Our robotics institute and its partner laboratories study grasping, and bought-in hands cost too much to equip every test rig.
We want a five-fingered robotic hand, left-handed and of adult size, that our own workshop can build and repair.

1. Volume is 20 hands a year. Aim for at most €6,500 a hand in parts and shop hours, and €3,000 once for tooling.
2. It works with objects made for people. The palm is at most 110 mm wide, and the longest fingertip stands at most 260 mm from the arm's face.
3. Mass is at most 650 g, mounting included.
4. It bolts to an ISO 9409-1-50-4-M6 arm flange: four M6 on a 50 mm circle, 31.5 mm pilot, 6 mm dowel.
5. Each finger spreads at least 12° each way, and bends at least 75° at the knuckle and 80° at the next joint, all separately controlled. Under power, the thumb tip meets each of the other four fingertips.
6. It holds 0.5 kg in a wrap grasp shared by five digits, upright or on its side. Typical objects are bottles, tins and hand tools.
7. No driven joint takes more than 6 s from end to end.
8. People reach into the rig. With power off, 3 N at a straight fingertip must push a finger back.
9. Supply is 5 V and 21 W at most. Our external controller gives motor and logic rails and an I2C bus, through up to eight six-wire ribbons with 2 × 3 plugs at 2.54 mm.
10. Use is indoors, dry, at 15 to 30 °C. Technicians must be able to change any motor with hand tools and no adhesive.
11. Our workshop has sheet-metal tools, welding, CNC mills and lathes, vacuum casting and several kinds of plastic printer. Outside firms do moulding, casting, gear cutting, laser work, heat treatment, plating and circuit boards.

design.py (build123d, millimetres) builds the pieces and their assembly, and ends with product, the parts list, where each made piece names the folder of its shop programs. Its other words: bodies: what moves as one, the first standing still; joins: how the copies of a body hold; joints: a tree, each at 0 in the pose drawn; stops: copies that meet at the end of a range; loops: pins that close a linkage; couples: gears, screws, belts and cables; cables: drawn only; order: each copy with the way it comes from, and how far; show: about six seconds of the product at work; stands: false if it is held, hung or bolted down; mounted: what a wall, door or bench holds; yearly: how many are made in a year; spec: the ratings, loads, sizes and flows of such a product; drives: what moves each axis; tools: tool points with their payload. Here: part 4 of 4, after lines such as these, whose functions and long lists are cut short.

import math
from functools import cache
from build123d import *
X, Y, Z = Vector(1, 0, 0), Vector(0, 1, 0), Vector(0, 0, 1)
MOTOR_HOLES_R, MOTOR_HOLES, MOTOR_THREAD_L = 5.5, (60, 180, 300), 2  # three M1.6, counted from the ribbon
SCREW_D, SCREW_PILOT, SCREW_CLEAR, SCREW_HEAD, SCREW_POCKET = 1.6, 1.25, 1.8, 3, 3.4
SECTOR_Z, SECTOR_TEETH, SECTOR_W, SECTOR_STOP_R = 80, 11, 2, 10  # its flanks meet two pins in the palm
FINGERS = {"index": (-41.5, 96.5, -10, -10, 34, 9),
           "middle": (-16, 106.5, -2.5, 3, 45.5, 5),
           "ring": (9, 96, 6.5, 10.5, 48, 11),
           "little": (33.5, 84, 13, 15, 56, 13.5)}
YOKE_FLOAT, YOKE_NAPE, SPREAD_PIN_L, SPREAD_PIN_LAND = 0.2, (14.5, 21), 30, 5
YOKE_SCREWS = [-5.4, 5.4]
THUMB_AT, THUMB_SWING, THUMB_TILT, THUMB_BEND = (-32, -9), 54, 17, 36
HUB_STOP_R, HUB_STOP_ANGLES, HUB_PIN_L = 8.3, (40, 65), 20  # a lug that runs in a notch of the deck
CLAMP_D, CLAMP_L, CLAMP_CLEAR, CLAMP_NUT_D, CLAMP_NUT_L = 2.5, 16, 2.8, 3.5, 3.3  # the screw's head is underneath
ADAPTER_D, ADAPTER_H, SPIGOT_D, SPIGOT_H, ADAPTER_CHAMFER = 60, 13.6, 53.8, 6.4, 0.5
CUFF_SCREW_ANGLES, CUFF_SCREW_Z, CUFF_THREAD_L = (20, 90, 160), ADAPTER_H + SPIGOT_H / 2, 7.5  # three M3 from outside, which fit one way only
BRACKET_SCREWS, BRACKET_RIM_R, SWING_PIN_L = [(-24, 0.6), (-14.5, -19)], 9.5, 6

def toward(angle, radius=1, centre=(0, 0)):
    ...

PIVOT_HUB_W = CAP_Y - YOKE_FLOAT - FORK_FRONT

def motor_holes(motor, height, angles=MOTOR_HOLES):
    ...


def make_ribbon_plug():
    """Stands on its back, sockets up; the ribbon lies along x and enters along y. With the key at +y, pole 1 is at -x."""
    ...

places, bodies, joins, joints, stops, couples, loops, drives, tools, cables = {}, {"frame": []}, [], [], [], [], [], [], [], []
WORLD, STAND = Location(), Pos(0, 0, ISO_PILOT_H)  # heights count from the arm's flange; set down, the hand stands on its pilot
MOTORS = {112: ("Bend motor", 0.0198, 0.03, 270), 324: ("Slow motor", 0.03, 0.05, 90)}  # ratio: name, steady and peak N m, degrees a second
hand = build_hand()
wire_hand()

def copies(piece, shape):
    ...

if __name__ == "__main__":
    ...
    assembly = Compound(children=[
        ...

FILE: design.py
        *copies("Ribbon plug", make_ribbon_plug()),  # Ribbon plug
    ])


def made(folder, material, finish, **more):
    return {"folder": folder, "material": material, "finish": finish, **more}


def bought(name, material, finish, grams, **more):
    return {"bought": name, "material": material, "finish": finish, "grams": grams, **more}


def thread(d, pitch, start, end, male=False):
    return {"male": male, "d": d, "pitch": pitch, "from": list(start), "to": list(end)}


def gearmotor(ratio):
    name, title = MOTORS[ratio][0], f"flat DC gear motor with encoder, Faulhaber 1512U003SR {ratio}:1 IE2-8, 3 V 0.3 A"
    tapped = [thread(SCREW_D, 0.35, at, at - Z * MOTOR_THREAD_L) for at in motor_holes(WORLD, 0)]
    return {name: bought(title, "steel", "#3b3b3e plastic", 7.3, threads=tapped), name + " shaft": bought(title, "steel", "steel", 0.3)}


def ball_bearing(name, title, grams):
    return {f"{name} {ring}": bought(title, "steel", "steel", grams * share) for ring, share in (("outer", 0.65), ("inner", 0.35))}


def sunk(title, length, pitch, finish):
    return bought(title, "steel", finish, 0.02 * length, threads=[thread(SCREW_D, pitch, (0, 0, -0.85), (0, 0, -length), True)])


GREY, GEAR_STEEL, GEAR_FINISH = "#7b7c7a plastic", "alloy steel 42CrMo4", "phosphated steel"
PRINTED = {"Cuff": "cuff", "Swing bracket": "swing_bracket", "Palm frame": "palm_frame", "Palm cover": "palm_cover", "Back cover": "back_cover", "Yoke": "yoke", "Finger core": "core",
           "Left plate": "left_plate", "Gear plate": "gear_plate", "Board lid": "board_lid", "Middle segment": "middle", "Middle cover": "middle_cover",
           "Fingertip": "fingertip", "Thumb hub": "thumb_hub", "Thumb housing": "thumb_housing", "Thumb gear cover": "thumb_gear_cover",
           "Thumb link": "thumb_link", "Thumb tip": "thumb_tip"}
STANDARD = {"Link pin": "ISO2338 2x8", "Spread stop": "ISO2338 2x8", "Tip pin": "ISO2338 2x18", "Plate dowel": "ISO2338 2x20",
            "Board screw": "TAPPING 1.6x5", "Joint screw": "TAPPING 1.6x5", "Short screw": "TAPPING 1.6x6", "Long screw": "TAPPING 1.6x8", "Plate screw": "TAPPING 1.6x10",
            "Cover screw": "TAPPING 2.2x6.5", "Bridge screw": "ISO7045 M1.6x6", "Yoke screw": "ISO7045 M2x5", "Clamp screw": "ISO7380 M2.5x16", "Clamp washer": "ISO7089 M2.5", "Palm screw": "ISO7045 M3x10",
            "Palm cap screw": "ISO4762 M2.5x10", "Frame screw": "ISO4762 M3x8", "Adapter screw": "ISO4762 M3x10",
            "Insert M2.5": "INSERT M2.5x4", "Insert M3": "INSERT M3x4", "Board spacer": "spacer_sleeve m2x5"}
GROOVED = {"Idler pin": ("ISO 8741 2 x 14", 0.34), "Stop pin": ("ISO 8741 1.5 x 8", 0.11), "Frame dowel": ("ISO 8741 3 x 8", 0.43)}
SLIDING = {"Dowel": (HUB_PIN_L, 1.1), "Swing pin": (SWING_PIN_L, 0.33), "Spread pin": (SPREAD_PIN_L, 1.65)}


def pose(swing, bend, **fingers):
    move = {"thumb swing": swing - THUMB_SWING, "thumb middle": bend - THUMB_BEND}
    for f, angles in fingers.items():
        move.update({f"{f} {joint}": angle - stands for joint, angle, stands in zip(("spread", "knuckle", "middle"), angles, FINGERS[f][3:])})
    return move


def timed(*moves):
    return [{"move": move, "seconds": math.ceil(10 * max(abs(move[d["joint"]] - before.get(d["joint"], 0)) / d["speed"] for d in drives)) / 10}
            for before, move in zip(({}, *moves), moves)]


OPEN = {"index": (-18, 0, 0), "middle": (-3, 5, 0), "ring": (11, 8, 0), "little": (24, 15, 0)}
CLOSED = {"index": -6, "middle": 1, "ring": 7, "little": 13}

product = {
    "name": "Five-fingered robot hand",
    "yearly": 20,
    "pieces": {
        **{name: made(folder, "PETG", GREY) for name, folder in PRINTED.items()},
        "Spread cap": made("spread_cap", "PETG", "#505254 plastic"),
        "Adapter": made("adapter", "aluminium 6061-T6", "aluminium",
                        threads=[thread(3, 0.5, *((*toward(angle, SPIGOT_D / 2 - depth), CUFF_SCREW_Z) for depth in (0, CUFF_THREAD_L))) for angle in CUFF_SCREW_ANGLES]),
        **{name: made(name.lower().replace(" ", "_"), GEAR_STEEL, GEAR_FINISH)
           for name in ("Joint wheel", "Fine wheel", "Idler wheel", "Motor pinion", "Thumb pinion", "Idler pinion", "Fine pinion")},
        **{name: made(name.lower().replace(" ", "_"), "phosphor bronze", "bronze") for name in ("Pinion bridge", "Motor bush", "Idler bush")},
        "Spread sector": made("spread_sector", GEAR_STEEL, GEAR_FINISH, threads=[thread(2, 0.4, (0, y, 0), (0, y, SECTOR_W)) for y in YOKE_SCREWS]),
        "Pivot hub": made("pivot_hub", "acetal (POM)", "#3f4042 plastic", threads=[thread(2, 0.4, (0, y, 0), (0, y, PIVOT_HUB_W)) for y in YOKE_SCREWS]),
        **{name: made(name.lower().replace(" ", "_"), "stainless steel 303", "stainless steel") for name in ("Knuckle shaft", "Middle shaft", "Thumb shaft", "Anchor pin")},
        "Coupling link": made("coupling_link", "nickel silver", "nickel"),
        "Axis board": made("axis_board", "FR4", "green plastic"),
        # Cast at 40 Shore A
        **{name: made(name.lower().replace(" ", "_"), "polyurethane rubber", "#2f3133 plastic") for name in ("Palm facing", "Finger facing", "Thumb facing")},
        **gearmotor(112), **gearmotor(324),
        **ball_bearing("Bearing", "ball bearing MR63ZZ, 3 x 6 x 2.5", 0.28), **ball_bearing("Small bearing", "ball bearing 682, 2 x 5 x 1.5", 0.15),
        # Every machine screw is ordered with a nylon locking patch, which these names leave out
        **{name: {"bought": size} for name, size in STANDARD.items()},
        **{name: bought(f"grooved pin {size}", "steel", "steel", grams) for name, (size, grams) in GROOVED.items()},
        **{name: bought(f"parallel pin ISO 2338, 3 h8 x {length}", "steel", "steel", grams) for name, (length, grams) in SLIDING.items()},
        "Set screw": {"bought": "ISO4026 M3x6", "finish": "blackened steel"},
        "Clamp nut": bought("closed sleeve nut M2.5, pan head, knurled shank 3.5", "steel", "steel", 0.45, threads=[thread(CLAMP_D, 0.45, (0, 0, -CLAMP_NUT_L), (0, 0, 1.4))]),
        "Disc spring": bought("disc spring 6 x 3.2 x 0.3, 0.45 high when free, 81 N at 0.375", "spring steel", "blackened steel", 0.05),
        "Warning plate": bought("warning plate 46 x 12 x 1, bent to radius 31, printed black on yellow: NEVER REACH UNDER THE LOAD", "PETG", "#f0c020 plastic", 0.7),
        **{name: bought("cable tie 2.5 x 100, nylon, 80 N", "PA6", "#ecebe4 plastic", 0.12, flexible=True) for name in ("Finger tie", "Cuff tie", "Palm tie")},
        "Motor screw": sunk("countersunk screw ISO 7046 M1.6x3", 3, 0.35, "steel"),
        "Wheel screw": sunk("countersunk thread-forming screw for plastics 1.6x5", 5, -0.64, "steel"),
        "Cap screw": sunk("countersunk thread-forming screw for plastics 1.6x6, black", 6, -0.64, "blackened steel"),
        "Board socket": bought("socket JST SM06B-SRSS-TB, 6 poles, 1 A", "PA6", "#e9e2cc plastic", 0.12),
        "Board plug": bought("plug JST SHR-06V-S, 6 poles, 1 A", "PA6", "#f2efe6 plastic", 0.08),
        "Bus socket": bought("socket JST SM06B-GHS-TB, 6 poles, 1 A", "PA6", "#e9e2cc plastic", 0.2),
        "Bus plug": bought("plug JST GHR-06V-S, 6 poles, 1 A", "PA6", "#f2efe6 plastic", 0.15),
        "Ribbon plug": bought("ribbon cable plug, 2 x 3 poles at 2.54 mm, 1 A, with strain relief", "PBT-GF30", "#ddd5bd plastic", 1.2),
    },
    "bodies": bodies,
    "joins": joins,
    "joints": joints,
    "stops": stops,
    "loops": loops,
    "couples": couples,
    # The encoders only count: at power-up each joint is run slowly against its stop to find its zero. First the thumb and all knuckles and middle joints open;
    # then index and little finger spread outward, and after them middle and ring finger, which so meet their own pins and not a neighbour.
    # The trains are all spur gears and turn backward: without power their friction holds a digit's own weight, and about 0.6 N at a straight tip moves it.
    # With power, a joint whose encoder counts against its drive has its current cut to 0.03 A, and so gives way at its gearhead's peak torque. There are no slip clutches.
    "drives": drives,
    "tools": tools,
    # Rails, from the controller outside by seven ribbons of six wires (motor 5 V, ground, logic 5 V, clock, data, ground):
    # motor 5 V, rated 4.2 A, of which a board takes 0.49 A and the hand 3.3 A at most, through the controller's stop button and its 0.63 A fuse for each ribbon;
    # logic 5 V, 30 mA a board, through its 0.1 A resettable fuse for each ribbon.
    # Each axis board has two bridges of four transistors, and an ATtiny1617 that counts both encoders. Its comparators end each pulse at 0.18 A for a slow motor
    # and at 0.28 A for a bend motor. With the ripple that is a mean of 0.14 or 0.23 A: the gearheads' peak torque, and 0.25 or 0.6 W at stall.
    # An upper transistor sets the direction with the bridge at rest, and the other leg's lower one is pulsed; resistors hold all off while the controller is in reset.
    # A motor's own ribbon carries its two leads, the encoder's supply and both encoder channels, with the red lead in pole 6 of its plug:
    # finger boards, socket a knuckle motor, socket b bend motor; palm board, a index spread, b ring spread;
    # board under the back cover, a little spread, b middle spread; cuff board, a thumb bend, b thumb swing. There are no brakes.
    "cables": cables,
    "order": hand.steps,
    "mounted": ["Adapter-1"],
    "stands": False,  # it works bolted to an arm, or to a bench plate with the same recess and holes
    "show": timed(pose(30, 0, **OPEN),
                  pose(85, 31.5, index=(-8, 76, 36), middle=(2, 50, 20), ring=(9, 40, 15), little=(18, 35, 10)),
                  pose(108, 35.5, index=(-14, 55, 15), middle=(-3, 80, 37), ring=(8, 55, 15), little=(17, 40, 10)),
                  pose(119, 20.5, index=(-16, 50, 15), middle=(-8, 55, 15), ring=(0, 83, 29), little=(14, 58, 15)),
                  pose(75, 5, **{f: (spread, 55, 30) for f, spread in CLOSED.items()}),
                  pose(35, 60, **{f: (spread, 84, 81) for f, spread in CLOSED.items()}),
                  pose(THUMB_SWING, THUMB_BEND, **{f: v[3:] for f, v in FINGERS.items()})),
    "spec": {"grams": 550, "volts": 5, "watts": 21, "mates": [["Adapter-1", "PCD 50"]]},
}
